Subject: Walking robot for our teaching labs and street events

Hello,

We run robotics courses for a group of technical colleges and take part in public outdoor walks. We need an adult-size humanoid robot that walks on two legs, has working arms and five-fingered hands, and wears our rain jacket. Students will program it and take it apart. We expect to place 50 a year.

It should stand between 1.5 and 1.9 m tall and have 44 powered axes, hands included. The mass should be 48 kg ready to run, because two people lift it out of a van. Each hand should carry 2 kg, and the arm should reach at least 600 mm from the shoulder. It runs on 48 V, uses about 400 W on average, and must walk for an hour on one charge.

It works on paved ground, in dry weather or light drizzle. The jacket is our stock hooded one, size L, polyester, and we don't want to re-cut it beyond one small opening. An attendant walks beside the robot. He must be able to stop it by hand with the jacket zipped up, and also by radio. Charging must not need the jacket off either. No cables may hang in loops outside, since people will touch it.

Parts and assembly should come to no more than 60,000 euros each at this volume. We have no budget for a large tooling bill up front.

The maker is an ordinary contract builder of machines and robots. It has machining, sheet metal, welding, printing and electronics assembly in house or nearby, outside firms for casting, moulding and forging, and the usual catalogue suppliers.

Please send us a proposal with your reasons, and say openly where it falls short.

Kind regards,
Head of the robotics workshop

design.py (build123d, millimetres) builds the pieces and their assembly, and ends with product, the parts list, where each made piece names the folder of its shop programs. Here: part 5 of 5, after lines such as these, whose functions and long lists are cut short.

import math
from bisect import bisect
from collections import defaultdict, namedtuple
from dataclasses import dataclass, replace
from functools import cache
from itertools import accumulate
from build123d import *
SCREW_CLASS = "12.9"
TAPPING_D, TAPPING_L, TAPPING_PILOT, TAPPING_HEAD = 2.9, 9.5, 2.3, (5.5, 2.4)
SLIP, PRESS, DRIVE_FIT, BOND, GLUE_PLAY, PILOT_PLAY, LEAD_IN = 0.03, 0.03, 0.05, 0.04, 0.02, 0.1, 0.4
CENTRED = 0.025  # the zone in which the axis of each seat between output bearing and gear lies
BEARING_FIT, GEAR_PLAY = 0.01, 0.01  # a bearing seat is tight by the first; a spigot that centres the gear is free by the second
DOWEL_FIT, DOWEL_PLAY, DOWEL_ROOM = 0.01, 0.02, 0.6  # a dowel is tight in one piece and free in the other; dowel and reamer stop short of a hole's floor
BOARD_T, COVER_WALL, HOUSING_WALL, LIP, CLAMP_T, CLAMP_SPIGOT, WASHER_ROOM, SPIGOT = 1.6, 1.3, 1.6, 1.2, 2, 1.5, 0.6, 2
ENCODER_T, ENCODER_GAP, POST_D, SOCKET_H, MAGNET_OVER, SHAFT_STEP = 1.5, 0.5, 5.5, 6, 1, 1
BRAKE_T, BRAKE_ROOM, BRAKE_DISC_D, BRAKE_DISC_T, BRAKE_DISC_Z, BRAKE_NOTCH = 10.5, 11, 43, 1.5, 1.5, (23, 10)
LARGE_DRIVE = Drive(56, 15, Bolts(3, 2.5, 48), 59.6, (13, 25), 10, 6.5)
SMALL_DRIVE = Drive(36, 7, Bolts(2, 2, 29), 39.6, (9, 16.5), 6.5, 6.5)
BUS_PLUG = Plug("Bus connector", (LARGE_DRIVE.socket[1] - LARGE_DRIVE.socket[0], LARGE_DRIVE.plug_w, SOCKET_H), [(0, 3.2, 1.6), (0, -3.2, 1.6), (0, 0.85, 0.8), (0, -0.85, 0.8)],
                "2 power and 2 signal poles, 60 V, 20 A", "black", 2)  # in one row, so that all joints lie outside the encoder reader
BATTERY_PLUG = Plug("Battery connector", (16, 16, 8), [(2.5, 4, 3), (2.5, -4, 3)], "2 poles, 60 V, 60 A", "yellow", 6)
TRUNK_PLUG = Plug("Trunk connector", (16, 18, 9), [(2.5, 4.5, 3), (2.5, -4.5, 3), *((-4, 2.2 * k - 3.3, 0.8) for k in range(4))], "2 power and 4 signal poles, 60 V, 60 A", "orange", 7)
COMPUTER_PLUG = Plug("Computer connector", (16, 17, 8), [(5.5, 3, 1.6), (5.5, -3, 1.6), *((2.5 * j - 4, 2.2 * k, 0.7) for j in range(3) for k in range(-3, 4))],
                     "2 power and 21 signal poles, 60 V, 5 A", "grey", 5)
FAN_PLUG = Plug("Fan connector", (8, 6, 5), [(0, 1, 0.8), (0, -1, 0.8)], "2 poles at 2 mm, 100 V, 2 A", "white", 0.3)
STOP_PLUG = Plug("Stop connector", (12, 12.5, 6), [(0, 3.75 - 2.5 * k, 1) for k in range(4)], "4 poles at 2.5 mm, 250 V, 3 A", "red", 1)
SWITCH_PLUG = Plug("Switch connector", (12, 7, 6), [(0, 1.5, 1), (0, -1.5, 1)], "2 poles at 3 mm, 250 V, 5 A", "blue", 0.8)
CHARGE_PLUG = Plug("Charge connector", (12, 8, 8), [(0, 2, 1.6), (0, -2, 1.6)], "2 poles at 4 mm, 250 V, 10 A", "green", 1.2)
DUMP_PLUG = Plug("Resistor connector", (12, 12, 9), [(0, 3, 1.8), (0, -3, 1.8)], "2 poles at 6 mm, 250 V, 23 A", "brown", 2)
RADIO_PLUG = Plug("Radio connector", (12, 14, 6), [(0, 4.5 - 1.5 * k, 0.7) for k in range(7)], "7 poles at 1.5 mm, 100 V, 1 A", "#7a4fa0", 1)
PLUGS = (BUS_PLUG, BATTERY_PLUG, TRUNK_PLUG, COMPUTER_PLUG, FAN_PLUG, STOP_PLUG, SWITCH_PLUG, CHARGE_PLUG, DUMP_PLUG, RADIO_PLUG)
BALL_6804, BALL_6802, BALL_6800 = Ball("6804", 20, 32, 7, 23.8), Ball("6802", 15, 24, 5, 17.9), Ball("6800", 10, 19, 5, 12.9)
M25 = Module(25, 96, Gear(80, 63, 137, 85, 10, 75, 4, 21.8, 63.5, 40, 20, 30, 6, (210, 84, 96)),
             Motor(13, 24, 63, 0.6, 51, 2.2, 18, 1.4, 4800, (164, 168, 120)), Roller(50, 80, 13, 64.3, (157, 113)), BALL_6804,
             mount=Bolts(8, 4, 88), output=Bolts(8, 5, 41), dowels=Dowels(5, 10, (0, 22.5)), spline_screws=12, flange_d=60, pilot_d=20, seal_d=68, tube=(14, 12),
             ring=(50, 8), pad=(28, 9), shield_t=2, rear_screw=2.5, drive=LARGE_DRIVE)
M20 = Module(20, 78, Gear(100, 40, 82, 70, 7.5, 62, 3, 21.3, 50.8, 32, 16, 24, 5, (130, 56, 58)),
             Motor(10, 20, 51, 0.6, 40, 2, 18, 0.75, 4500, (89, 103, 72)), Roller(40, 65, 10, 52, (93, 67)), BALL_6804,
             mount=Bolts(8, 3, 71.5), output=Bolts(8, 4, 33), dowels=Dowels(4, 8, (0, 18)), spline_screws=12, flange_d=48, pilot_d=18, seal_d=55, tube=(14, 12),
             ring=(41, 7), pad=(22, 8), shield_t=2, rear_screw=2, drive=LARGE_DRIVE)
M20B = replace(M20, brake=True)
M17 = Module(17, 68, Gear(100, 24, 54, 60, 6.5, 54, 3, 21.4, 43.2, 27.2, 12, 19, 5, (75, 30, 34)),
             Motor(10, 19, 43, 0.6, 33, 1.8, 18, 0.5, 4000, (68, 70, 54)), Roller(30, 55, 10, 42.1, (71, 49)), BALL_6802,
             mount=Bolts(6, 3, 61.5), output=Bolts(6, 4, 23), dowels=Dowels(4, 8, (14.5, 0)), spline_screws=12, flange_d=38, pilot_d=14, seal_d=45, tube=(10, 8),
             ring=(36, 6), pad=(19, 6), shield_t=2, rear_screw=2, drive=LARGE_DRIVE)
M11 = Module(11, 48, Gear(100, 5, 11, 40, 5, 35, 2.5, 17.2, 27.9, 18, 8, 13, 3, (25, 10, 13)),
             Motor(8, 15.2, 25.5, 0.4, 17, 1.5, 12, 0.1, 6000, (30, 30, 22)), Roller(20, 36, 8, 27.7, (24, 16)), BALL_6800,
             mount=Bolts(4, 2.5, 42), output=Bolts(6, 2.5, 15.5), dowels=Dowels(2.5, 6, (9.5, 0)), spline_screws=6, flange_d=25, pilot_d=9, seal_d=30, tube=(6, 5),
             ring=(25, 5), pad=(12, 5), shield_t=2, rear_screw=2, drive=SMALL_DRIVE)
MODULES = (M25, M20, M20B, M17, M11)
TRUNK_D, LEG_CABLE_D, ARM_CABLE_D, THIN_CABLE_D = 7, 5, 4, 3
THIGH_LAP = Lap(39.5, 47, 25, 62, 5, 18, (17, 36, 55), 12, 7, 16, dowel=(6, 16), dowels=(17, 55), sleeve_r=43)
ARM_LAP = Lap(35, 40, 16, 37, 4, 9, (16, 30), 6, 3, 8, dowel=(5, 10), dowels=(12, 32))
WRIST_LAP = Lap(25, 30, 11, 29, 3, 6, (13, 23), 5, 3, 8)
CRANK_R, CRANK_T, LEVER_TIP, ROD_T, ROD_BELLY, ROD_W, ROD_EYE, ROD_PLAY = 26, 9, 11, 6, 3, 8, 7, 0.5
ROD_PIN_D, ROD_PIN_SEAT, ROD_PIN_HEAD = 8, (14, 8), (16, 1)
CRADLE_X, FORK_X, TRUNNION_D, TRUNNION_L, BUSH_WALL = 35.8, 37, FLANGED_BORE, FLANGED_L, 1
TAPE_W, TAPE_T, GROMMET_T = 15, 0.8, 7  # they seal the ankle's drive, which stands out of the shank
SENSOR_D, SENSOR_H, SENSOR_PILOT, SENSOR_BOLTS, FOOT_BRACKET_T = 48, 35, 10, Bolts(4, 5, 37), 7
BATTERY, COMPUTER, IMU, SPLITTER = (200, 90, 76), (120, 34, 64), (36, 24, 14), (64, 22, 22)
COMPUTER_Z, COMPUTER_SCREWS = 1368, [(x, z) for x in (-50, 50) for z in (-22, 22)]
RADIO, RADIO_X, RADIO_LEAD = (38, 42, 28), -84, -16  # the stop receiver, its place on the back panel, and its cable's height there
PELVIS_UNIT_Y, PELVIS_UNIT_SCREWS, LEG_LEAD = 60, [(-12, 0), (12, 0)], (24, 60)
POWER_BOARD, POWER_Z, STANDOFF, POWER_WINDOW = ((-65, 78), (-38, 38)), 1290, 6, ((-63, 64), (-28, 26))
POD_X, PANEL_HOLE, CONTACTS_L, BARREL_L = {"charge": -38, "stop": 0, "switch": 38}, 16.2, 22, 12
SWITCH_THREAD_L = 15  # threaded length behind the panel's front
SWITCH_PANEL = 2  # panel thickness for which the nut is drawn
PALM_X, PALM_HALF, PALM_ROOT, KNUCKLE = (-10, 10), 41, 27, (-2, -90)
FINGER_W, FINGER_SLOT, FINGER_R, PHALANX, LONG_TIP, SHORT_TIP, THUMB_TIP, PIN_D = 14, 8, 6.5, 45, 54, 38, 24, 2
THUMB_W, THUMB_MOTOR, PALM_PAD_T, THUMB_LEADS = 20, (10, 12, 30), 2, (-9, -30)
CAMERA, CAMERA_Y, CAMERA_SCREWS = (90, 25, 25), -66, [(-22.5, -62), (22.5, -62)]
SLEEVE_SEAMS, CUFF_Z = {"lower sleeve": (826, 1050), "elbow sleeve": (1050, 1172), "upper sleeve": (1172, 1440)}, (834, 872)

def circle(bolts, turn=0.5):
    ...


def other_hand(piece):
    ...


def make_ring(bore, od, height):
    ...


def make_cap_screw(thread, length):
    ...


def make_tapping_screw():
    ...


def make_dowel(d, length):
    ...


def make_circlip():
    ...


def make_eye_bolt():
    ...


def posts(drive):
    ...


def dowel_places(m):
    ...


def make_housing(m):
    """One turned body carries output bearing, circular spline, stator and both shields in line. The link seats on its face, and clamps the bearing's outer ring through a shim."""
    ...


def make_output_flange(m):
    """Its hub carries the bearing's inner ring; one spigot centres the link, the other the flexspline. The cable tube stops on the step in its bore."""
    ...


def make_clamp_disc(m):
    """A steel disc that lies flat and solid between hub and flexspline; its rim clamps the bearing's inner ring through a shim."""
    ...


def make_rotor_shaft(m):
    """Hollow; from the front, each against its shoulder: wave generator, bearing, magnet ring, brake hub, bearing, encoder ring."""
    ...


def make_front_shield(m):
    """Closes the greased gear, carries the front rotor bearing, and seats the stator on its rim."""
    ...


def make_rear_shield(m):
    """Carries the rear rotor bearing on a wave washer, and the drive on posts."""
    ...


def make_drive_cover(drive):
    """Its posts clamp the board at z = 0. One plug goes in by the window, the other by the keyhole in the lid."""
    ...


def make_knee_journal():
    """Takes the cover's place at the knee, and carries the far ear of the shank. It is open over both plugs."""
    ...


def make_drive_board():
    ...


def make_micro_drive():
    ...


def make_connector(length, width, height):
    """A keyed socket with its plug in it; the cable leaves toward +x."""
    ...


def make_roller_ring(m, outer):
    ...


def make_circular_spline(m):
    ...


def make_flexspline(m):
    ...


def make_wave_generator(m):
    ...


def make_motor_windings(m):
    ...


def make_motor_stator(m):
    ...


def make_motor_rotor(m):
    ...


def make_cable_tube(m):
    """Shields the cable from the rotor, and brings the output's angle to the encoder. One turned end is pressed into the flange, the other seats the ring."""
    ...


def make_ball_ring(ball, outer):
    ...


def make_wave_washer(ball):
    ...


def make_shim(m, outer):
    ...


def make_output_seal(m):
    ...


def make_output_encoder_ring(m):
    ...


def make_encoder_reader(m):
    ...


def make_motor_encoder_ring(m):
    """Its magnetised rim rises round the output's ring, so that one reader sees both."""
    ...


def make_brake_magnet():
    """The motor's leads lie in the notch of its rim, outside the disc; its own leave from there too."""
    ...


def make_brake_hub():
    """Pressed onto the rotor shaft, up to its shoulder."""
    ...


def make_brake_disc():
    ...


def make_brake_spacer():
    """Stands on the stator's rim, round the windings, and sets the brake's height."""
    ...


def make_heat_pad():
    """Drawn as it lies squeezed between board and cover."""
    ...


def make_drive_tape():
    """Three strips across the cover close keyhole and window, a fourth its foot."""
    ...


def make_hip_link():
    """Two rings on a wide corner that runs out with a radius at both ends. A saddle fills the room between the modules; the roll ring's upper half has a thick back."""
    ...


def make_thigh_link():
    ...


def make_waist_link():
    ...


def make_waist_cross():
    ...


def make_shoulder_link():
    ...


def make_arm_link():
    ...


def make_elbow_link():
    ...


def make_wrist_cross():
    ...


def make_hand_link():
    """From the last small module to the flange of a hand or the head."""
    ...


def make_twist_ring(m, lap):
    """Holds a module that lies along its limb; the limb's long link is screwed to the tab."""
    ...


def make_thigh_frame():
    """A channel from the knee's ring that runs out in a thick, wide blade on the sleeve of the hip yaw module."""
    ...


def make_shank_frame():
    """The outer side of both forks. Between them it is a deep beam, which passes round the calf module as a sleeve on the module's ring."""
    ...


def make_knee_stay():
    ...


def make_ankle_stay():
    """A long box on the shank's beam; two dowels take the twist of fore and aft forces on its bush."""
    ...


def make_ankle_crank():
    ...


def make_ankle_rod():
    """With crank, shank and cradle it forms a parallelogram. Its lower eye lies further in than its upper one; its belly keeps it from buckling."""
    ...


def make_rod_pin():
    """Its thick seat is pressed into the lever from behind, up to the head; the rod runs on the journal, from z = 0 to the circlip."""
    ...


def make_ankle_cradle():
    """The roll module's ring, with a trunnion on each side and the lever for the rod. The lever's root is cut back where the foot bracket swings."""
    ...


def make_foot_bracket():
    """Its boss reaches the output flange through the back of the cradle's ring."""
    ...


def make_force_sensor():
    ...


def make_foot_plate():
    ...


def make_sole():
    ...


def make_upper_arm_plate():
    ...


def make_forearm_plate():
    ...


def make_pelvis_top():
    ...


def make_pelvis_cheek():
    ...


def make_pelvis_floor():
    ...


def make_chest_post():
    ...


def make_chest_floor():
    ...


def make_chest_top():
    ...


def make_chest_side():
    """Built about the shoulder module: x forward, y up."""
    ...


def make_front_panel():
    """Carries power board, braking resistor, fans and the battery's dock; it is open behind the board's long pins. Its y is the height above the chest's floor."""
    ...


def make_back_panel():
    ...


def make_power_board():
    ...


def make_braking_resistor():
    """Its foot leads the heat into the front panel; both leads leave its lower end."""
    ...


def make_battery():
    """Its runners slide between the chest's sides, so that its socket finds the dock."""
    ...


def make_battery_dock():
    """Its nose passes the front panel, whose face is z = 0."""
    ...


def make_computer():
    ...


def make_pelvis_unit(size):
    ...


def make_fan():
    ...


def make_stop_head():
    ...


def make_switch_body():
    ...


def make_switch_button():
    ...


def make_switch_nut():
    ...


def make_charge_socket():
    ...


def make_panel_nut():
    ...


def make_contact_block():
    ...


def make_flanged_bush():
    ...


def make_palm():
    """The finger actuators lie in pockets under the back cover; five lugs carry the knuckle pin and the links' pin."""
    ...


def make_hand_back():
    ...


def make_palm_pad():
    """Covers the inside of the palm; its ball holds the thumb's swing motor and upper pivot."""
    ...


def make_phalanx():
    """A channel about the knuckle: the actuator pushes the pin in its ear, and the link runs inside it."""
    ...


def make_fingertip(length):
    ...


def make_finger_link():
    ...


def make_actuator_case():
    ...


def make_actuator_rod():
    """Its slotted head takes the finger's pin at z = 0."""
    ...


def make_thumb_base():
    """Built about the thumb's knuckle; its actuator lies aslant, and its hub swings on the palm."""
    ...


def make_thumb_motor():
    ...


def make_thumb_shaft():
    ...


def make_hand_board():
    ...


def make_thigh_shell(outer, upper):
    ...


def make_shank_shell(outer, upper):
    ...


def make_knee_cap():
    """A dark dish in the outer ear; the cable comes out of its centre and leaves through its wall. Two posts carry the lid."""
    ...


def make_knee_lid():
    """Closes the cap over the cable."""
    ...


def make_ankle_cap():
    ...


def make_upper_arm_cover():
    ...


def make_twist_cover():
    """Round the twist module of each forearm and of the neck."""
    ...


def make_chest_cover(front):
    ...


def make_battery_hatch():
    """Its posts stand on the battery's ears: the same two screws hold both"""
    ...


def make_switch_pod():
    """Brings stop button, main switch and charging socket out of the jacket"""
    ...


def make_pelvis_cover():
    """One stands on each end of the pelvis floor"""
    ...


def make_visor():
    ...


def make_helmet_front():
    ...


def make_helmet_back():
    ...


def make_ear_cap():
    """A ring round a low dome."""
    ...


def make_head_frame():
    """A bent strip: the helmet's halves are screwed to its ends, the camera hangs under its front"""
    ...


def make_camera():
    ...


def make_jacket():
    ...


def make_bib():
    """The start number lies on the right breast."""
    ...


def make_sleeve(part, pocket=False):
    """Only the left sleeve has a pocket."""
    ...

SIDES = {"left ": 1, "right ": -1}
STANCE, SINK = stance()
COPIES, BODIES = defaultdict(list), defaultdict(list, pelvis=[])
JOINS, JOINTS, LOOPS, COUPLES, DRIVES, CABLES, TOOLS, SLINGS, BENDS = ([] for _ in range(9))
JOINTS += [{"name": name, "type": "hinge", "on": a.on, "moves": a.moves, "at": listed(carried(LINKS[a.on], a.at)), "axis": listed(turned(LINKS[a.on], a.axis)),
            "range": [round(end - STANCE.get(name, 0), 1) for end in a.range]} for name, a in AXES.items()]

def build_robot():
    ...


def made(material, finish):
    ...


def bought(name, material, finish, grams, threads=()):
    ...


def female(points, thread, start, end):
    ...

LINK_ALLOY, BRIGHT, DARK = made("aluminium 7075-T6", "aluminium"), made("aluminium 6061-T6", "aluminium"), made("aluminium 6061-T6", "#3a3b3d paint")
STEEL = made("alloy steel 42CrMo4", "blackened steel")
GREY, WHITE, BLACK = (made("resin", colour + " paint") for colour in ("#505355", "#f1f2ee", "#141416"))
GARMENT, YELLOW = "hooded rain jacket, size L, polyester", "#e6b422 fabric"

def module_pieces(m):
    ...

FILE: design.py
def module_tolerances(m):
    """The fits that centre the gear to 0.03 and hold the bearings, and the lengths that keep the shims within their set and each encoder gap within 0.3."""
    seat = lambda d, z, size, position=None: {"at": [d / 2, 0, z], "size": size} | ({"position": position} if position else {})
    face = lambda d, z, place=0.05: {"at": [d / 2, 0, z], "place": place}
    drawing = lambda datums, *features: {"general": "ISO 2768-mK", "datums": [[d / 2, 0, z] for d, z in datums], "features": list(features)}
    gear, roller, ball, (post_x, post_y) = m.gear, m.roller, m.ball, posts(m.drive)[0]
    outer, hub, spigot, journal = roller.od - BEARING_FIT, roller.bore + BEARING_FIT, gear.od - GEAR_PLAY, ball.bore + BEARING_FIT
    dowels = [{"at": [x, y, 1], "d": m.dowels.d - DOWEL_FIT, "size": "H7"} for x, y in dowel_places(m)]
    return {
        f"Housing {m.name}": drawing([(roller.od - 1.5, m.clamp_z), (outer, m.clamp_z - 2)], seat(outer, m.clamp_z - 2, "JS7"), seat(gear.od, m.shield_z, "H6", CENTRED),
                                     face(m.od - 1.5, m.front), face(gear.pitch_d + 3, m.spline_z), face(m.od - 1.5, m.rear)),
        f"Output flange {m.size}": drawing([(hub + 2, m.roller_z), (hub, m.roller_z + 2)], seat(hub, m.roller_z + 2, "js7"), seat(m.tube_seat, m.clamp_z, "JS7"),
                                           seat(gear.bore - GEAR_PLAY, m.cup_z + 1, "js6", CENTRED), face(hub - 2, m.hub_z), face((m.tube_seat + m.tube[1]) / 2, m.roller_z), *dowels),
        f"Clamp disc {m.size}": drawing([(roller.bore - 2, -CLAMP_SPIGOT)], seat(gear.bore + PILOT_PLAY, 1, "H9"), face(roller.bore + 2, 0), face(roller.bore, CLAMP_T)),
        f"Rotor shaft {m.name}": drawing([(ball.bore + 1.2, m.ball_z[0] + ball.width), (journal, m.ball_z[0] + 2)], *(seat(journal, z + 2, "js6") for z in m.ball_z),
                                         seat(ball.bore - SHAFT_STEP + DRIVE_FIT, m.spline_z + 2, "h7", CENTRED), face(ball.bore - 0.7, m.encoder_z[0])),
        f"Cable tube {m.name}": drawing([((m.tube_seat + m.tube[1]) / 2, 0)], seat(m.tube_seat + 2 * BEARING_FIT, 2, "js7"), face((m.tube_seat + m.tube[0]) / 2, m.encoder_z[1] - m.roller_z)),
        f"Front shield {m.size}": drawing([(gear.pitch_d, 0), (spigot, 1)], seat(spigot, 1, "js6"), seat(ball.od - BEARING_FIT, LIP + 2, "H6", CENTRED), face(ball.od - 1.5, LIP)),
        f"Rear shield {m.size}": drawing([(gear.od + 2, 0), (spigot, -1)], seat(spigot, -1, "js6"), seat(ball.od + GLUE_PLAY, -1, "JS6", CENTRED),
                                         {"at": [post_x + 2, post_y, m.board_z - m.rear], "place": 0.05}),
    }


ACTUATOR_NAME = "micro linear servo actuator 12 x 42: coreless motor, planetary gearbox, lead screw and potentiometer, stroke 10, 80 N, 8 V"
THUMB_MOTOR_NAME, STOP_NAME = "micro metal gear motor N20 with encoder, 6 V, 30 rpm", "emergency stop button for a 16 mm hole, 30 mm head, twist release, 2 NC"
SWITCH_NAME, SOCKET_NAME = "panel push button 16 mm, latching, flush, 3 A", "round panel socket 16 mm, 2 female contacts, 125 V, 7 A, with nut"
BRAKE_NAME = f"spring-applied brake, thin and hollow, with lead notch, 0.8 N m, 48 V, {M20.gear.od} x {BRAKE_T}"
BARREL = {"male": True, "d": 16, "pitch": 1, "from": [0, 0, 0], "to": [0, 0, -BARREL_L]}
BARREL_NUT = BARREL | {"male": False}
HANDED = {
    "hip link": LINK_ALLOY, "wrist cross": LINK_ALLOY, "chest side": BRIGHT, "palm pad": BLACK,
    **{f"{limb} shell {half} {length}": GREY for limb in ("thigh", "shank") for half in ("outer", "inner") for length in ("lower", "upper")},
    **{part: bought(GARMENT, "fabric", YELLOW, (high - low) // 7) for part, (low, high) in SLEEVE_SEAMS.items()},
}
PIECES = {
    **{name: piece for m in MODULES for name, piece in module_pieces(m).items()},
    **{f"{side} {name}": piece for name, piece in HANDED.items() for side in ("Left", "Right")},
    **dict.fromkeys(("Thigh link", "Thigh ring", "Thigh frame", "Knee journal", "Shank frame", "Knee stay", "Ankle stay", "Ankle crank", "Ankle cradle", "Foot bracket", "Pelvis top",
                     "Pelvis cheek", "Waist link", "Waist cross", "Chest post", "Shoulder link", "Arm link", "Arm ring", "Upper arm plate", "Elbow link", "Wrist ring",
                     "Forearm plate", "Hand link", "Finger phalanx"), LINK_ALLOY),
    **dict.fromkeys(("Drive cover", "Micro drive cover", "Brake spacer", "Pelvis floor", "Chest floor", "Chest top"), BRIGHT),
    **dict.fromkeys(("Front panel", "Back panel", "Head frame"), made("aluminium 5052-H32", "aluminium")),
    **dict.fromkeys(("Knee cap", "Knee lid", "Ankle cap", "Twist cover", "Long fingertip", "Short fingertip", "Thumb tip", "Thumb base"), BLACK),
    **dict.fromkeys(("Helmet front", "Helmet back", "Ear cap", "Chest cover front", "Chest cover back", "Battery hatch"), WHITE),
    **dict.fromkeys(("Upper arm cover", "Pelvis cover"), GREY),
    **dict.fromkeys(("Drive board", "Power board"), made("FR4", "green")),
    "Visor window": made("resin", "#07080c plastic"),  # transparent resin with a smoke tint, polished: the camera sees through it
    "Switch pod": made("resin", "#f2c200 paint"), "Hand back": made("resin", "#c3c6cc paint"), "Foot plate": DARK, "Palm": made("aluminium 6061-T6", "#141416 paint"),
    "Sole": made("rubber", "black rubber"),
    "Ankle rod": STEEL, "Rod pin": STEEL, "Finger link": made("stainless steel 304", "stainless steel"),
    "Tapping screw": {"bought": f"TAPPING {TAPPING_D}x{TAPPING_L}"}, "Knuckle pin": {"bought": f"ISO2338 {PIN_D}x{2 * PALM_HALF - 2}"},
    **{f"Pin 2x{length}": {"bought": f"ISO2338 {PIN_D}x{length}"} for length in (6, FINGER_W, THUMB_W)},
    **{f"Pin {d}x{length}": {"bought": f"ISO2338 {d}x{length}"} for d, length in (THIGH_LAP.dowel, ARM_LAP.dowel, M20.dowels[:2], M11.dowels[:2])},
    "Circlip": bought("shaft circlip DIN 471 8 x 0.8, groove 7.6 x 0.9", "spring steel", "blackened steel", 0.2) | {"flexible": True},
    "Eye bolt": bought("eye bolt M6, 75 kg, steel C15E, zinc-plated", "steel", "zinc steel", 45, [{"male": True, "d": 6, "pitch": 1, "from": [0, 0, 0], "to": [0, 0, -13]}]),
    "Heat pad": bought("soft thermal gap pad 34 x 6, 7.5 thick when free, 6 W/m K, self-adhesive", "silicone", "grey rubber", 4),
    "Drive tape": bought(f"self-adhesive rubber sealing tape {TAPE_W} x {TAPE_T}", "rubber EPDM", "black rubber", 3),
    "Cable grommet": bought(f"split sealing insert for a {M17.pilot_d} bore and a {LEG_CABLE_D} cable", "rubber EPDM", "black rubber", 1),
    "Brake magnet": bought(BRAKE_NAME, "steel", "blackened steel", 120),
    "Brake disc": bought(BRAKE_NAME, "steel", "grey steel", 6), "Brake hub": bought(BRAKE_NAME, "steel", "bright steel", 20),
    "Micro drive": bought("hollow micro servo drive, 36 round, 48 V, 6 A peak, CAN, with two keyed sockets and plugs for crimp contacts", "FR4", "green", 7),
    **{plug.piece: bought("keyed board socket with plug for crimp contacts, " + plug.poles, "PA6", plug.colour + " plastic", plug.grams) for plug in PLUGS},
    "Braking resistor": bought("wirewound braking resistor in an aluminium case, with two leads, 3.3 ohm, 50 W, 1000 J in a pulse", "aluminium", "aluminium", 45),
    "Ankle bush": bought("flanged composite bush 12 x 14 x 9, flange 20", "mild steel strip with sintered bronze and PTFE lining", "tin-plated steel", 3.96),
    "Rod bush": bought("composite bush 8 x 10 x 6", "steel, bronze and PTFE", "bronze", 1.2),
    "Board spacer": bought("round spacer 3.2 x 6 x 6", "aluminium", "aluminium", 0.3),
    "Force sensor": bought("six-axis force and torque sensor for robot feet, 48 x 35, 2 kN and 100 N m, threefold overload, CAN, 48 V", "stainless steel", "#3a3b3d paint", 300,
                           female(circle(SENSOR_BOLTS), SENSOR_BOLTS.thread, 0, 11) + female(circle(SENSOR_BOLTS), SENSOR_BOLTS.thread, SENSOR_H, SENSOR_H - 11)),
    "Battery": bought("slide-in lithium-ion battery 13S2P, 48 V, 10 Ah, 60 A, with protection board, fuse and thermistor", "lithium-ion cells in ABS", "#1d2a44 plastic", 2200),
    "Battery dock": bought("floating blind-mate battery connector, 2 poles, 60 V, 60 A", "PA6", "black plastic", 18),
    "Computer": bought("embedded control computer with radio link and six CAN ports, 48 V, 25 W", "aluminium", "black paint", 380, female(COMPUTER_SCREWS, 3, 0, 8)),
    "Inertial unit": bought("inertial measurement unit, CAN, 48 V, 1 W", "aluminium", "orange paint", 25, female(PELVIS_UNIT_SCREWS, 3, 0, 7)),
    "Radio receiver": bought("radio stop receiver with hand transmitter, 12 V, 1 W, one output at once and two 60 V relay contacts that open after a set time, on the signal or when the link breaks",
                             "PA6", "black plastic", 45, female(PELVIS_UNIT_SCREWS, 3, 0, 7)),
    "Bus splitter": bought("power and CAN splitter with keyed sockets, 1 to 2, 60 V, 60 A, a 20 A blade fuse in each outlet", "PA6", "black plastic", 50, female(PELVIS_UNIT_SCREWS, 3, 0, 7)),
    "Depth camera": bought("stereo depth camera 90 x 25 x 25, 3 W, power and data over one coaxial core", "aluminium", "aluminium", 72,
                           female([(x, y - CAMERA_Y) for x, y in CAMERA_SCREWS], 3, 0, -6)),
    "Fan": bought("fan 40 x 40 x 10, 12 V, 1 W", "PBT", "black plastic", 14),
    "Stop button head": bought(STOP_NAME, "PA6", "red plastic", 12, [BARREL]), "Stop button contacts": bought(STOP_NAME, "PA6", "black plastic", 10, [BARREL_NUT]),
    "Main switch body": bought(SWITCH_NAME, "stainless steel 304", "stainless steel", 13.7, [BARREL | {"to": [0, 0, -SWITCH_THREAD_L]}]),
    "Main switch button": bought(SWITCH_NAME, "stainless steel 304", "stainless steel", 2.3),
    "Main switch nut": bought(SWITCH_NAME, "nickel brass", "nickel", 2.4, [BARREL_NUT | {"from": [0, 0, -SWITCH_PANEL], "to": [0, 0, -SWITCH_PANEL - 3]}]),
    "Charging socket": bought(SOCKET_NAME, "zinc", "nickel", 12, [BARREL]), "Charging socket nut": bought(SOCKET_NAME, "brass", "nickel", 2, [BARREL_NUT | {"to": [0, 0, -3]}]),
    "Finger actuator case": bought(ACTUATOR_NAME, "aluminium", "black paint", 19), "Finger actuator rod": bought(ACTUATOR_NAME, "steel", "steel", 1.5),
    "Thumb motor": bought(THUMB_MOTOR_NAME, "steel", "steel", 13), "Thumb motor shaft": bought(THUMB_MOTOR_NAME, "steel", "steel", 0.6),
    "Jacket": bought(GARMENT, "fabric", YELLOW, 450), "Start number": bought("start number of spunbonded cloth", "fabric", "white fabric", 1.5),
    "Hand controller": bought("six-channel micro actuator controller, CAN, 48 V in, 8 V 4 A out, with keyed sockets", "FR4", "green", 6),
}


def parts_list():
    screws = {name: {"bought": f"ISO4762 {name.split()[-1]} {SCREW_CLASS}"} for name in COPIES if name.startswith("Cap screw")}
    return {name: piece if "bought" in piece else {"folder": name.lower().replace(" ", "_"), **piece} for name, piece in PIECES.items()} | screws


def copies(name, piece):
    return [place * piece for place in COPIES[name]]


LEG_AXES = ("hip pitch", "knee", "ankle pitch", "hip roll", "hip yaw", "ankle roll")
GAIT = [[STANCE.get("left " + name, 0) for name in LEG_AXES], (19, 32, 13, -1, 0, 1), (9, 30, 21, -1, 0, 1),  # heel strike, loading, mid stance
        [STANCE.get("right " + name, 0) for name in LEG_AXES], (6, 52, 29, 1, 3, -1), (22, 58, 26, 2, 6, -8)]  # toe off, lift, swing


def walk(phase):
    """The legs are half a cycle apart, and each arm swings against its leg."""
    move = {"waist pitch": -3}
    for prefix, angles in zip(SIDES, (GAIT[phase % 6], GAIT[(phase + 3) % 6])):
        move |= {prefix + name: round(angle - STANCE.get(prefix + name, 0), 2) for name, angle in zip(LEG_AXES, angles)}
        move |= {prefix + "shoulder pitch": round(20 - 1.8 * angles[0]), prefix + "elbow": round(50 - angles[0])}
    twist = (move["right shoulder pitch"] - move["left shoulder pitch"]) / 12
    return move | {"waist yaw": round(twist, 1), "neck yaw": round(-twist, 1)}


def either(**angles):
    return {prefix + name.replace("_", " "): angle for prefix in SIDES for name, angle in angles.items()}


def fist(angle):
    return either(index_finger=angle, middle_finger=angle, ring_finger=angle, little_finger=angle)


SHOW = [
    {"move": either(shoulder_roll=5, thumb_swing=70, elbow=25) | fist(10), "seconds": 0.6},
    *({"move": walk(phase) | fist(70), "seconds": 0.45} for phase in range(1, 7)),
    {"move": either(shoulder_pitch=30, shoulder_roll=14, elbow=70, arm_twist=10, wrist_twist=40, wrist_pitch=-3, wrist_roll=-2) | fist(0)
     | {"neck yaw": 18, "neck pitch": -5, "neck roll": 3, "waist roll": 1, "waist yaw": 0}, "seconds": 1},
    {"move": either(arm_twist=-10, wrist_twist=-5, wrist_pitch=2, wrist_roll=3, thumb_swing=5, thumb=30) | {"neck yaw": -18, "neck roll": -3, "waist roll": -1}, "seconds": 0.8},
]
SHOW.append({"move": {name: 0 for scene in SHOW for name in scene["move"]}, "seconds": 1})

if __name__ == "__main__":
    order = build_robot()
    assembly = Compound(children=[
        *copies("Bearing 6800 inner ring", make_ball_ring(BALL_6800, outer=False)),  # Bearing 6800 inner ring
        *copies("Bearing 6800 outer ring", make_ball_ring(BALL_6800, outer=True)),  # Bearing 6800 outer ring
        *copies("Bearing 6802 inner ring", make_ball_ring(BALL_6802, outer=False)),  # Bearing 6802 inner ring
        *copies("Bearing 6802 outer ring", make_ball_ring(BALL_6802, outer=True)),  # Bearing 6802 outer ring
        *copies("Bearing 6804 inner ring", make_ball_ring(BALL_6804, outer=False)),  # Bearing 6804 inner ring
        *copies("Bearing 6804 outer ring", make_ball_ring(BALL_6804, outer=True)),  # Bearing 6804 outer ring
        *copies("Cable tube 11", make_cable_tube(M11)),  # Cable tube 11
        *copies("Cable tube 17", make_cable_tube(M17)),  # Cable tube 17
        *copies("Cable tube 20", make_cable_tube(M20)),  # Cable tube 20
        *copies("Cable tube 20B", make_cable_tube(M20B)),  # Cable tube 20B
        *copies("Cable tube 25", make_cable_tube(M25)),  # Cable tube 25
        *copies("Circular spline 11", make_circular_spline(M11)),  # Circular spline 11
        *copies("Circular spline 17", make_circular_spline(M17)),  # Circular spline 17
        *copies("Circular spline 20", make_circular_spline(M20)),  # Circular spline 20
        *copies("Circular spline 25", make_circular_spline(M25)),  # Circular spline 25
        *copies("Clamp disc 11", make_clamp_disc(M11)),  # Clamp disc 11
        *copies("Clamp disc 17", make_clamp_disc(M17)),  # Clamp disc 17
        *copies("Clamp disc 20", make_clamp_disc(M20)),  # Clamp disc 20
        *copies("Clamp disc 25", make_clamp_disc(M25)),  # Clamp disc 25
        *copies("Encoder reader 10", make_encoder_reader(M11)),  # Encoder reader 10
        *copies("Encoder reader 15", make_encoder_reader(M17)),  # Encoder reader 15
        *copies("Encoder reader 20", make_encoder_reader(M25)),  # Encoder reader 20
        *copies("Flexspline 11", make_flexspline(M11)),  # Flexspline 11
        *copies("Flexspline 17", make_flexspline(M17)),  # Flexspline 17
        *copies("Flexspline 20", make_flexspline(M20)),  # Flexspline 20
        *copies("Flexspline 25", make_flexspline(M25)),  # Flexspline 25
        *copies("Front shield 11", make_front_shield(M11)),  # Front shield 11
        *copies("Front shield 17", make_front_shield(M17)),  # Front shield 17
        *copies("Front shield 20", make_front_shield(M20)),  # Front shield 20
        *copies("Front shield 25", make_front_shield(M25)),  # Front shield 25
        *copies("Housing 11", make_housing(M11)),  # Housing 11
        *copies("Housing 17", make_housing(M17)),  # Housing 17
        *copies("Housing 20", make_housing(M20)),  # Housing 20
        *copies("Housing 20B", make_housing(M20B)),  # Housing 20B
        *copies("Housing 25", make_housing(M25)),  # Housing 25
        *copies("Inner shim 11", make_shim(M11, outer=False)),  # Inner shim 11
        *copies("Inner shim 17", make_shim(M17, outer=False)),  # Inner shim 17
        *copies("Inner shim 20", make_shim(M20, outer=False)),  # Inner shim 20
        *copies("Inner shim 25", make_shim(M25, outer=False)),  # Inner shim 25
        *copies("Motor encoder ring 10", make_motor_encoder_ring(M11)),  # Motor encoder ring 10
        *copies("Motor encoder ring 15", make_motor_encoder_ring(M17)),  # Motor encoder ring 15
        *copies("Motor encoder ring 20", make_motor_encoder_ring(M25)),  # Motor encoder ring 20
        *copies("Motor rotor 11", make_motor_rotor(M11)),  # Motor rotor 11
        *copies("Motor rotor 17", make_motor_rotor(M17)),  # Motor rotor 17
        *copies("Motor rotor 20", make_motor_rotor(M20)),  # Motor rotor 20
        *copies("Motor rotor 25", make_motor_rotor(M25)),  # Motor rotor 25
        *copies("Motor stator 11", make_motor_stator(M11)),  # Motor stator 11
        *copies("Motor stator 17", make_motor_stator(M17)),  # Motor stator 17
        *copies("Motor stator 20", make_motor_stator(M20)),  # Motor stator 20
        *copies("Motor stator 25", make_motor_stator(M25)),  # Motor stator 25
        *copies("Motor windings 11", make_motor_windings(M11)),  # Motor windings 11
        *copies("Motor windings 17", make_motor_windings(M17)),  # Motor windings 17
        *copies("Motor windings 20", make_motor_windings(M20)),  # Motor windings 20
        *copies("Motor windings 25", make_motor_windings(M25)),  # Motor windings 25
        *copies("Outer shim 11", make_shim(M11, outer=True)),  # Outer shim 11
        *copies("Outer shim 17", make_shim(M17, outer=True)),  # Outer shim 17
        *copies("Outer shim 20", make_shim(M20, outer=True)),  # Outer shim 20
        *copies("Outer shim 25", make_shim(M25, outer=True)),  # Outer shim 25
        *copies("Output bearing 11 inner ring", make_roller_ring(M11, outer=False)),  # Output bearing 11 inner ring
        *copies("Output bearing 11 outer ring", make_roller_ring(M11, outer=True)),  # Output bearing 11 outer ring
        *copies("Output bearing 17 inner ring", make_roller_ring(M17, outer=False)),  # Output bearing 17 inner ring
        *copies("Output bearing 17 outer ring", make_roller_ring(M17, outer=True)),  # Output bearing 17 outer ring
        *copies("Output bearing 20 inner ring", make_roller_ring(M20, outer=False)),  # Output bearing 20 inner ring
        *copies("Output bearing 20 outer ring", make_roller_ring(M20, outer=True)),  # Output bearing 20 outer ring
        *copies("Output bearing 25 inner ring", make_roller_ring(M25, outer=False)),  # Output bearing 25 inner ring
        *copies("Output bearing 25 outer ring", make_roller_ring(M25, outer=True)),  # Output bearing 25 outer ring
        *copies("Output encoder ring 10", make_output_encoder_ring(M11)),  # Output encoder ring 10
        *copies("Output encoder ring 15", make_output_encoder_ring(M17)),  # Output encoder ring 15
        *copies("Output encoder ring 20", make_output_encoder_ring(M25)),  # Output encoder ring 20
        *copies("Output flange 11", make_output_flange(M11)),  # Output flange 11
        *copies("Output flange 17", make_output_flange(M17)),  # Output flange 17
        *copies("Output flange 20", make_output_flange(M20)),  # Output flange 20
        *copies("Output flange 25", make_output_flange(M25)),  # Output flange 25
        *copies("Output seal 11", make_output_seal(M11)),  # Output seal 11
        *copies("Output seal 17", make_output_seal(M17)),  # Output seal 17
        *copies("Output seal 20", make_output_seal(M20)),  # Output seal 20
        *copies("Output seal 25", make_output_seal(M25)),  # Output seal 25
        *copies("Pin 2x14", make_dowel(PIN_D, 14)),  # Pin 2x14
        *copies("Pin 2x20", make_dowel(PIN_D, 20)),  # Pin 2x20
        *copies("Pin 2x6", make_dowel(PIN_D, 6)),  # Pin 2x6
        *copies("Pin 2.5x6", make_dowel(*M11.dowels[:2])),  # Pin 2.5x6
        *copies("Pin 4x8", make_dowel(*M20.dowels[:2])),  # Pin 4x8
        *copies("Pin 5x10", make_dowel(*ARM_LAP.dowel)),  # Pin 5x10
        *copies("Pin 6x16", make_dowel(*THIGH_LAP.dowel)),  # Pin 6x16
        *copies("Rear shield 11", make_rear_shield(M11)),  # Rear shield 11
        *copies("Rear shield 17", make_rear_shield(M17)),  # Rear shield 17
        *copies("Rear shield 20", make_rear_shield(M20)),  # Rear shield 20
        *copies("Rear shield 25", make_rear_shield(M25)),  # Rear shield 25
        *copies("Rotor shaft 11", make_rotor_shaft(M11)),  # Rotor shaft 11
        *copies("Rotor shaft 17", make_rotor_shaft(M17)),  # Rotor shaft 17
        *copies("Rotor shaft 20", make_rotor_shaft(M20)),  # Rotor shaft 20
        *copies("Rotor shaft 20B", make_rotor_shaft(M20B)),  # Rotor shaft 20B
        *copies("Rotor shaft 25", make_rotor_shaft(M25)),  # Rotor shaft 25
        *copies("Wave generator 11", make_wave_generator(M11)),  # Wave generator 11
        *copies("Wave generator 17", make_wave_generator(M17)),  # Wave generator 17
        *copies("Wave generator 20", make_wave_generator(M20)),  # Wave generator 20
        *copies("Wave generator 25", make_wave_generator(M25)),  # Wave generator 25
        *copies("Wave washer 6800", make_wave_washer(BALL_6800)),  # Wave washer 6800
        *copies("Wave washer 6802", make_wave_washer(BALL_6802)),  # Wave washer 6802
        *copies("Wave washer 6804", make_wave_washer(BALL_6804)),  # Wave washer 6804
        *copies("Ankle bush", make_flanged_bush()),  # Ankle bush
        *copies("Ankle cap", make_ankle_cap()),  # Ankle cap
        *copies("Ankle cradle", make_ankle_cradle()),  # Ankle cradle
        *copies("Ankle crank", make_ankle_crank()),  # Ankle crank
        *copies("Ankle rod", make_ankle_rod()),  # Ankle rod
        *copies("Ankle stay", make_ankle_stay()),  # Ankle stay
        *copies("Arm link", make_arm_link()),  # Arm link
        *copies("Arm ring", make_twist_ring(M17, ARM_LAP)),  # Arm ring
        *copies("Back panel", make_back_panel()),  # Back panel
        *copies("Battery", make_battery()),  # Battery
        *copies("Battery connector", make_connector(*BATTERY_PLUG.size)),  # Battery connector
        *copies("Battery dock", make_battery_dock()),  # Battery dock
        *copies("Battery hatch", make_battery_hatch()),  # Battery hatch
        *copies("Board spacer", make_ring(3.2, 6, STANDOFF)),  # Board spacer
        *copies("Brake disc", make_brake_disc()),  # Brake disc
        *copies("Brake hub", make_brake_hub()),  # Brake hub
        *copies("Brake magnet", make_brake_magnet()),  # Brake magnet
        *copies("Brake spacer", make_brake_spacer()),  # Brake spacer
        *copies("Braking resistor", make_braking_resistor()),  # Braking resistor
        *copies("Bus connector", make_connector(*BUS_PLUG.size)),  # Bus connector
        *copies("Bus splitter", make_pelvis_unit(SPLITTER)),  # Bus splitter
        *copies("Cable grommet", make_ring(LEG_CABLE_D, M17.pilot_d + 1.4, GROMMET_T)),  # Cable grommet
        *copies("Charge connector", make_connector(*CHARGE_PLUG.size)),  # Charge connector
        *copies("Charging socket", make_charge_socket()),  # Charging socket
        *copies("Charging socket nut", make_panel_nut()),  # Charging socket nut
        *copies("Chest cover back", make_chest_cover(False)),  # Chest cover back
        *copies("Chest cover front", make_chest_cover(True)),  # Chest cover front
        *copies("Chest floor", make_chest_floor()),  # Chest floor
        *copies("Chest post", make_chest_post()),  # Chest post
        *copies("Chest top", make_chest_top()),  # Chest top
        *copies("Circlip", make_circlip()),  # Circlip
        *copies("Computer", make_computer()),  # Computer
        *copies("Computer connector", make_connector(*COMPUTER_PLUG.size)),  # Computer connector
        *copies("Depth camera", make_camera()),  # Depth camera
        *copies("Drive board", make_drive_board()),  # Drive board
        *copies("Drive cover", make_drive_cover(LARGE_DRIVE)),  # Drive cover
        *copies("Drive tape", make_drive_tape()),  # Drive tape
        *copies("Ear cap", make_ear_cap()),  # Ear cap
        *copies("Elbow link", make_elbow_link()),  # Elbow link
        *copies("Eye bolt", make_eye_bolt()),  # Eye bolt
        *copies("Fan", make_fan()),  # Fan
        *copies("Fan connector", make_connector(*FAN_PLUG.size)),  # Fan connector
        *copies("Finger actuator case", make_actuator_case()),  # Finger actuator case
        *copies("Finger actuator rod", make_actuator_rod()),  # Finger actuator rod
        *copies("Finger link", make_finger_link()),  # Finger link
        *copies("Finger phalanx", make_phalanx()),  # Finger phalanx
        *copies("Foot bracket", make_foot_bracket()),  # Foot bracket
        *copies("Foot plate", make_foot_plate()),  # Foot plate
        *copies("Force sensor", make_force_sensor()),  # Force sensor
        *copies("Forearm plate", make_forearm_plate()),  # Forearm plate
        *copies("Front panel", make_front_panel()),  # Front panel
        *copies("Hand back", make_hand_back()),  # Hand back
        *copies("Hand controller", make_hand_board()),  # Hand controller
        *copies("Hand link", make_hand_link()),  # Hand link

        *copies("Head frame", make_head_frame()),  # Head frame
        *copies("Heat pad", make_heat_pad()),  # Heat pad
        *copies("Helmet back", make_helmet_back()),  # Helmet back
        *copies("Helmet front", make_helmet_front()),  # Helmet front
        *copies("Inertial unit", make_pelvis_unit(IMU)),  # Inertial unit
        *copies("Jacket", make_jacket()),  # Jacket
        *copies("Knee cap", make_knee_cap()),  # Knee cap
        *copies("Knee journal", make_knee_journal()),  # Knee journal
        *copies("Knee lid", make_knee_lid()),  # Knee lid
        *copies("Knee stay", make_knee_stay()),  # Knee stay
        *copies("Knuckle pin", make_dowel(PIN_D, 2 * PALM_HALF - 2)),  # Knuckle pin
        *copies("Left chest side", make_chest_side()),  # Left chest side
        *copies("Left elbow sleeve", make_sleeve("elbow sleeve")),  # Left elbow sleeve
        *copies("Left hip link", make_hip_link()),  # Left hip link
        *copies("Left lower sleeve", make_sleeve("lower sleeve")),  # Left lower sleeve
        *copies("Left palm pad", make_palm_pad()),  # Left palm pad
        *copies("Left shank shell inner lower", make_shank_shell(outer=False, upper=False)),  # Left shank shell inner lower
        *copies("Left shank shell inner upper", make_shank_shell(outer=False, upper=True)),  # Left shank shell inner upper
        *copies("Left shank shell outer lower", make_shank_shell(outer=True, upper=False)),  # Left shank shell outer lower
        *copies("Left shank shell outer upper", make_shank_shell(outer=True, upper=True)),  # Left shank shell outer upper
        *copies("Left thigh shell inner lower", make_thigh_shell(outer=False, upper=False)),  # Left thigh shell inner lower
        *copies("Left thigh shell inner upper", make_thigh_shell(outer=False, upper=True)),  # Left thigh shell inner upper
        *copies("Left thigh shell outer lower", make_thigh_shell(outer=True, upper=False)),  # Left thigh shell outer lower
        *copies("Left thigh shell outer upper", make_thigh_shell(outer=True, upper=True)),  # Left thigh shell outer upper
        *copies("Left upper sleeve", make_sleeve("upper sleeve", pocket=True)),  # Left upper sleeve
        *copies("Left wrist cross", make_wrist_cross()),  # Left wrist cross
        *copies("Long fingertip", make_fingertip(LONG_TIP)),  # Long fingertip
        *copies("Main switch body", make_switch_body()),  # Main switch body
        *copies("Main switch button", make_switch_button()),  # Main switch button
        *copies("Main switch nut", make_switch_nut()),  # Main switch nut
        *copies("Micro drive", make_micro_drive()),  # Micro drive
        *copies("Micro drive cover", make_drive_cover(SMALL_DRIVE)),  # Micro drive cover
        *copies("Palm", make_palm()),  # Palm
        *copies("Pelvis cheek", make_pelvis_cheek()),  # Pelvis cheek
        *copies("Pelvis cover", make_pelvis_cover()),  # Pelvis cover
        *copies("Pelvis floor", make_pelvis_floor()),  # Pelvis floor
        *copies("Pelvis top", make_pelvis_top()),  # Pelvis top
        *copies("Power board", make_power_board()),  # Power board
        *copies("Radio connector", make_connector(*RADIO_PLUG.size)),  # Radio connector
        *copies("Radio receiver", make_pelvis_unit(RADIO)),  # Radio receiver
        *copies("Resistor connector", make_connector(*DUMP_PLUG.size)),  # Resistor connector
        *copies("Right chest side", other_hand(make_chest_side())),  # Right chest side
        *copies("Right elbow sleeve", other_hand(make_sleeve("elbow sleeve"))),  # Right elbow sleeve
        *copies("Right hip link", other_hand(make_hip_link())),  # Right hip link
        *copies("Right lower sleeve", other_hand(make_sleeve("lower sleeve"))),  # Right lower sleeve
        *copies("Right palm pad", other_hand(make_palm_pad())),  # Right palm pad
        *copies("Right shank shell inner lower", other_hand(make_shank_shell(outer=False, upper=False))),  # Right shank shell inner lower
        *copies("Right shank shell inner upper", other_hand(make_shank_shell(outer=False, upper=True))),  # Right shank shell inner upper
        *copies("Right shank shell outer lower", other_hand(make_shank_shell(outer=True, upper=False))),  # Right shank shell outer lower
        *copies("Right shank shell outer upper", other_hand(make_shank_shell(outer=True, upper=True))),  # Right shank shell outer upper
        *copies("Right thigh shell inner lower", other_hand(make_thigh_shell(outer=False, upper=False))),  # Right thigh shell inner lower
        *copies("Right thigh shell inner upper", other_hand(make_thigh_shell(outer=False, upper=True))),  # Right thigh shell inner upper
        *copies("Right thigh shell outer lower", other_hand(make_thigh_shell(outer=True, upper=False))),  # Right thigh shell outer lower
        *copies("Right thigh shell outer upper", other_hand(make_thigh_shell(outer=True, upper=True))),  # Right thigh shell outer upper
        *copies("Right upper sleeve", other_hand(make_sleeve("upper sleeve"))),  # Right upper sleeve
        *copies("Right wrist cross", other_hand(make_wrist_cross())),  # Right wrist cross
        *copies("Rod bush", make_ring(ROD_PIN_D + BEARING_FIT, ROD_PIN_D + 2 * BUSH_WALL, ROD_T)),  # Rod bush
        *copies("Rod pin", make_rod_pin()),  # Rod pin
        *copies("Shank frame", make_shank_frame()),  # Shank frame
        *copies("Short fingertip", make_fingertip(SHORT_TIP)),  # Short fingertip
        *copies("Shoulder link", make_shoulder_link()),  # Shoulder link
        *copies("Sole", make_sole()),  # Sole
        *copies("Start number", make_bib()),  # Start number
        *copies("Stop button contacts", make_contact_block()),  # Stop button contacts
        *copies("Stop button head", make_stop_head()),  # Stop button head
        *copies("Stop connector", make_connector(*STOP_PLUG.size)),  # Stop connector
        *copies("Switch connector", make_connector(*SWITCH_PLUG.size)),  # Switch connector
        *copies("Switch pod", make_switch_pod()),  # Switch pod
        *copies("Tapping screw", make_tapping_screw()),  # Tapping screw
        *copies("Thigh frame", make_thigh_frame()),  # Thigh frame
        *copies("Thigh link", make_thigh_link()),  # Thigh link
        *copies("Thigh ring", make_twist_ring(M20, THIGH_LAP)),  # Thigh ring
        *copies("Thumb base", make_thumb_base()),  # Thumb base
        *copies("Thumb motor", make_thumb_motor()),  # Thumb motor
        *copies("Thumb motor shaft", make_thumb_shaft()),  # Thumb motor shaft
        *copies("Thumb tip", make_fingertip(THUMB_TIP)),  # Thumb tip
        *copies("Trunk connector", make_connector(*TRUNK_PLUG.size)),  # Trunk connector
        *copies("Twist cover", make_twist_cover()),  # Twist cover
        *copies("Upper arm cover", make_upper_arm_cover()),  # Upper arm cover
        *copies("Upper arm plate", make_upper_arm_plate()),  # Upper arm plate
        *copies("Visor window", make_visor()),  # Visor window
        *copies("Waist cross", make_waist_cross()),  # Waist cross
        *copies("Waist link", make_waist_link()),  # Waist link
        *copies("Wrist ring", make_twist_ring(M11, WRIST_LAP)),  # Wrist ring
        *copies("Cap screw M2.5x10", make_cap_screw(2.5, 10)),  # Cap screw M2.5x10
        *copies("Cap screw M2.5x12", make_cap_screw(2.5, 12)),  # Cap screw M2.5x12
        *copies("Cap screw M2.5x6", make_cap_screw(2.5, 6)),  # Cap screw M2.5x6
        *copies("Cap screw M2.5x8", make_cap_screw(2.5, 8)),  # Cap screw M2.5x8
        *copies("Cap screw M2x12", make_cap_screw(2, 12)),  # Cap screw M2x12
        *copies("Cap screw M2x5", make_cap_screw(2, 5)),  # Cap screw M2x5
        *copies("Cap screw M3x10", make_cap_screw(3, 10)),  # Cap screw M3x10
        *copies("Cap screw M3x12", make_cap_screw(3, 12)),  # Cap screw M3x12
        *copies("Cap screw M3x16", make_cap_screw(3, 16)),  # Cap screw M3x16
        *copies("Cap screw M3x5", make_cap_screw(3, 5)),  # Cap screw M3x5
        *copies("Cap screw M3x6", make_cap_screw(3, 6)),  # Cap screw M3x6
        *copies("Cap screw M3x8", make_cap_screw(3, 8)),  # Cap screw M3x8
        *copies("Cap screw M4x10", make_cap_screw(4, 10)),  # Cap screw M4x10
        *copies("Cap screw M4x12", make_cap_screw(4, 12)),  # Cap screw M4x12
        *copies("Cap screw M4x16", make_cap_screw(4, 16)),  # Cap screw M4x16
        *copies("Cap screw M4x20", make_cap_screw(4, 20)),  # Cap screw M4x20
        *copies("Cap screw M4x8", make_cap_screw(4, 8)),  # Cap screw M4x8
        *copies("Cap screw M5x12", make_cap_screw(5, 12)),  # Cap screw M5x12
        *copies("Cap screw M5x16", make_cap_screw(5, 16)),  # Cap screw M5x16
        *copies("Cap screw M6x20", make_cap_screw(6, 20)),  # Cap screw M6x20
    ])

    product = {
        "name": "bipedal humanoid robot in a jacket",
        "yearly": 50,
        "balances": True,
        "pieces": parts_list(),
        "bodies": BODIES,
        "joins": JOINS,
        "joints": JOINTS,
        "loops": LOOPS,
        "couples": COUPLES,
        "drives": DRIVES,
        "tools": TOOLS,
        "slings": SLINGS,
        "bends": BENDS,
        # Rails. 48 V, 60 A peak and about 8 A mean: battery -> dock -> two leads -> power board (60 A fuse, surge clamp, two 80 A relays in series) -> fused branches.
        #   Legs, 40 A: trunk (2 x 4 mm2, two CAN pairs) through the waist -> splitter, 20 A for each leg -> a chain (2 x 1.5 mm2 PTFE, CAN): hip pitch, hip roll,
        #     hip yaw, knee, ankle pitch, ankle roll, force sensor. A size 25 motor takes 12 A in its phases at the rated torque and 25 A at the peak.
        #   Each arm, 10 A (2 x 1 mm2, CAN): shoulder pitch, shoulder roll, twist, elbow; on with 2 x 0.5 mm2 to the three wrist drives and the hand controller.
        #     From its 8 V a ribbon of five cores (motor, potentiometer) goes to each finger actuator; two leads (6 V by pulse width) and the encoder's ribbon to the thumb's motor.
        #   Waist, 10 A: pitch, roll, yaw, inertial unit. Neck, 5 A: yaw, pitch, roll.
        #   Through the main switch, 2 A: both relay coils; the computer, with the six CAN pairs, which feeds and reads the camera by a coaxial cable of its own;
        #     and 12 V, 0.3 A, from the converter on the power board to both fans and the radio receiver. Switched off, the robot draws nothing.
        #   Charging, 54.6 V: socket -> 7 A fuse -> battery.
        # In each module the drive takes its motor's phases and thermistor through the hole in the rear shield, reads both encoder rings, and in the
        # waist switches the brake's coil. Each of the stop button's two contacts lies in one relay's coil line, in series with one of the radio receiver's, and the second line also feeds the gate of the
        # precharge switch: either one alone cuts all drives and leaves the computer on. The computer reads both contacts and the voltage behind each relay. It closes
        # first relay, precharge and second relay in turn, and goes no further if a voltage comes before its turn, as behind a welded contact.
        # On a stop by radio, or when the link breaks, the receiver tells the computer, which lets the robot crouch.
        # After a set time the receiver opens both its contacts, whatever the computer does.
        # Braking: a chopper that lives on the drives' own rail puts the 3.3 ohm resistor across it from 57.2 V (17 A, 990 W) down to 56 V, with or without the battery.
        # A chain's cable is threaded through the hollow axes with its bare crimp contacts, which then click into their plug.
        "cables": CABLES,
        "order": order,
        "tolerances": {name: fits for m in MODULES for name, fits in module_tolerances(m).items()},
        "show": SHOW,
        "spec": {"grams": 48000, "volts": 48, "watts": 400, "run_hours": 1},
    }
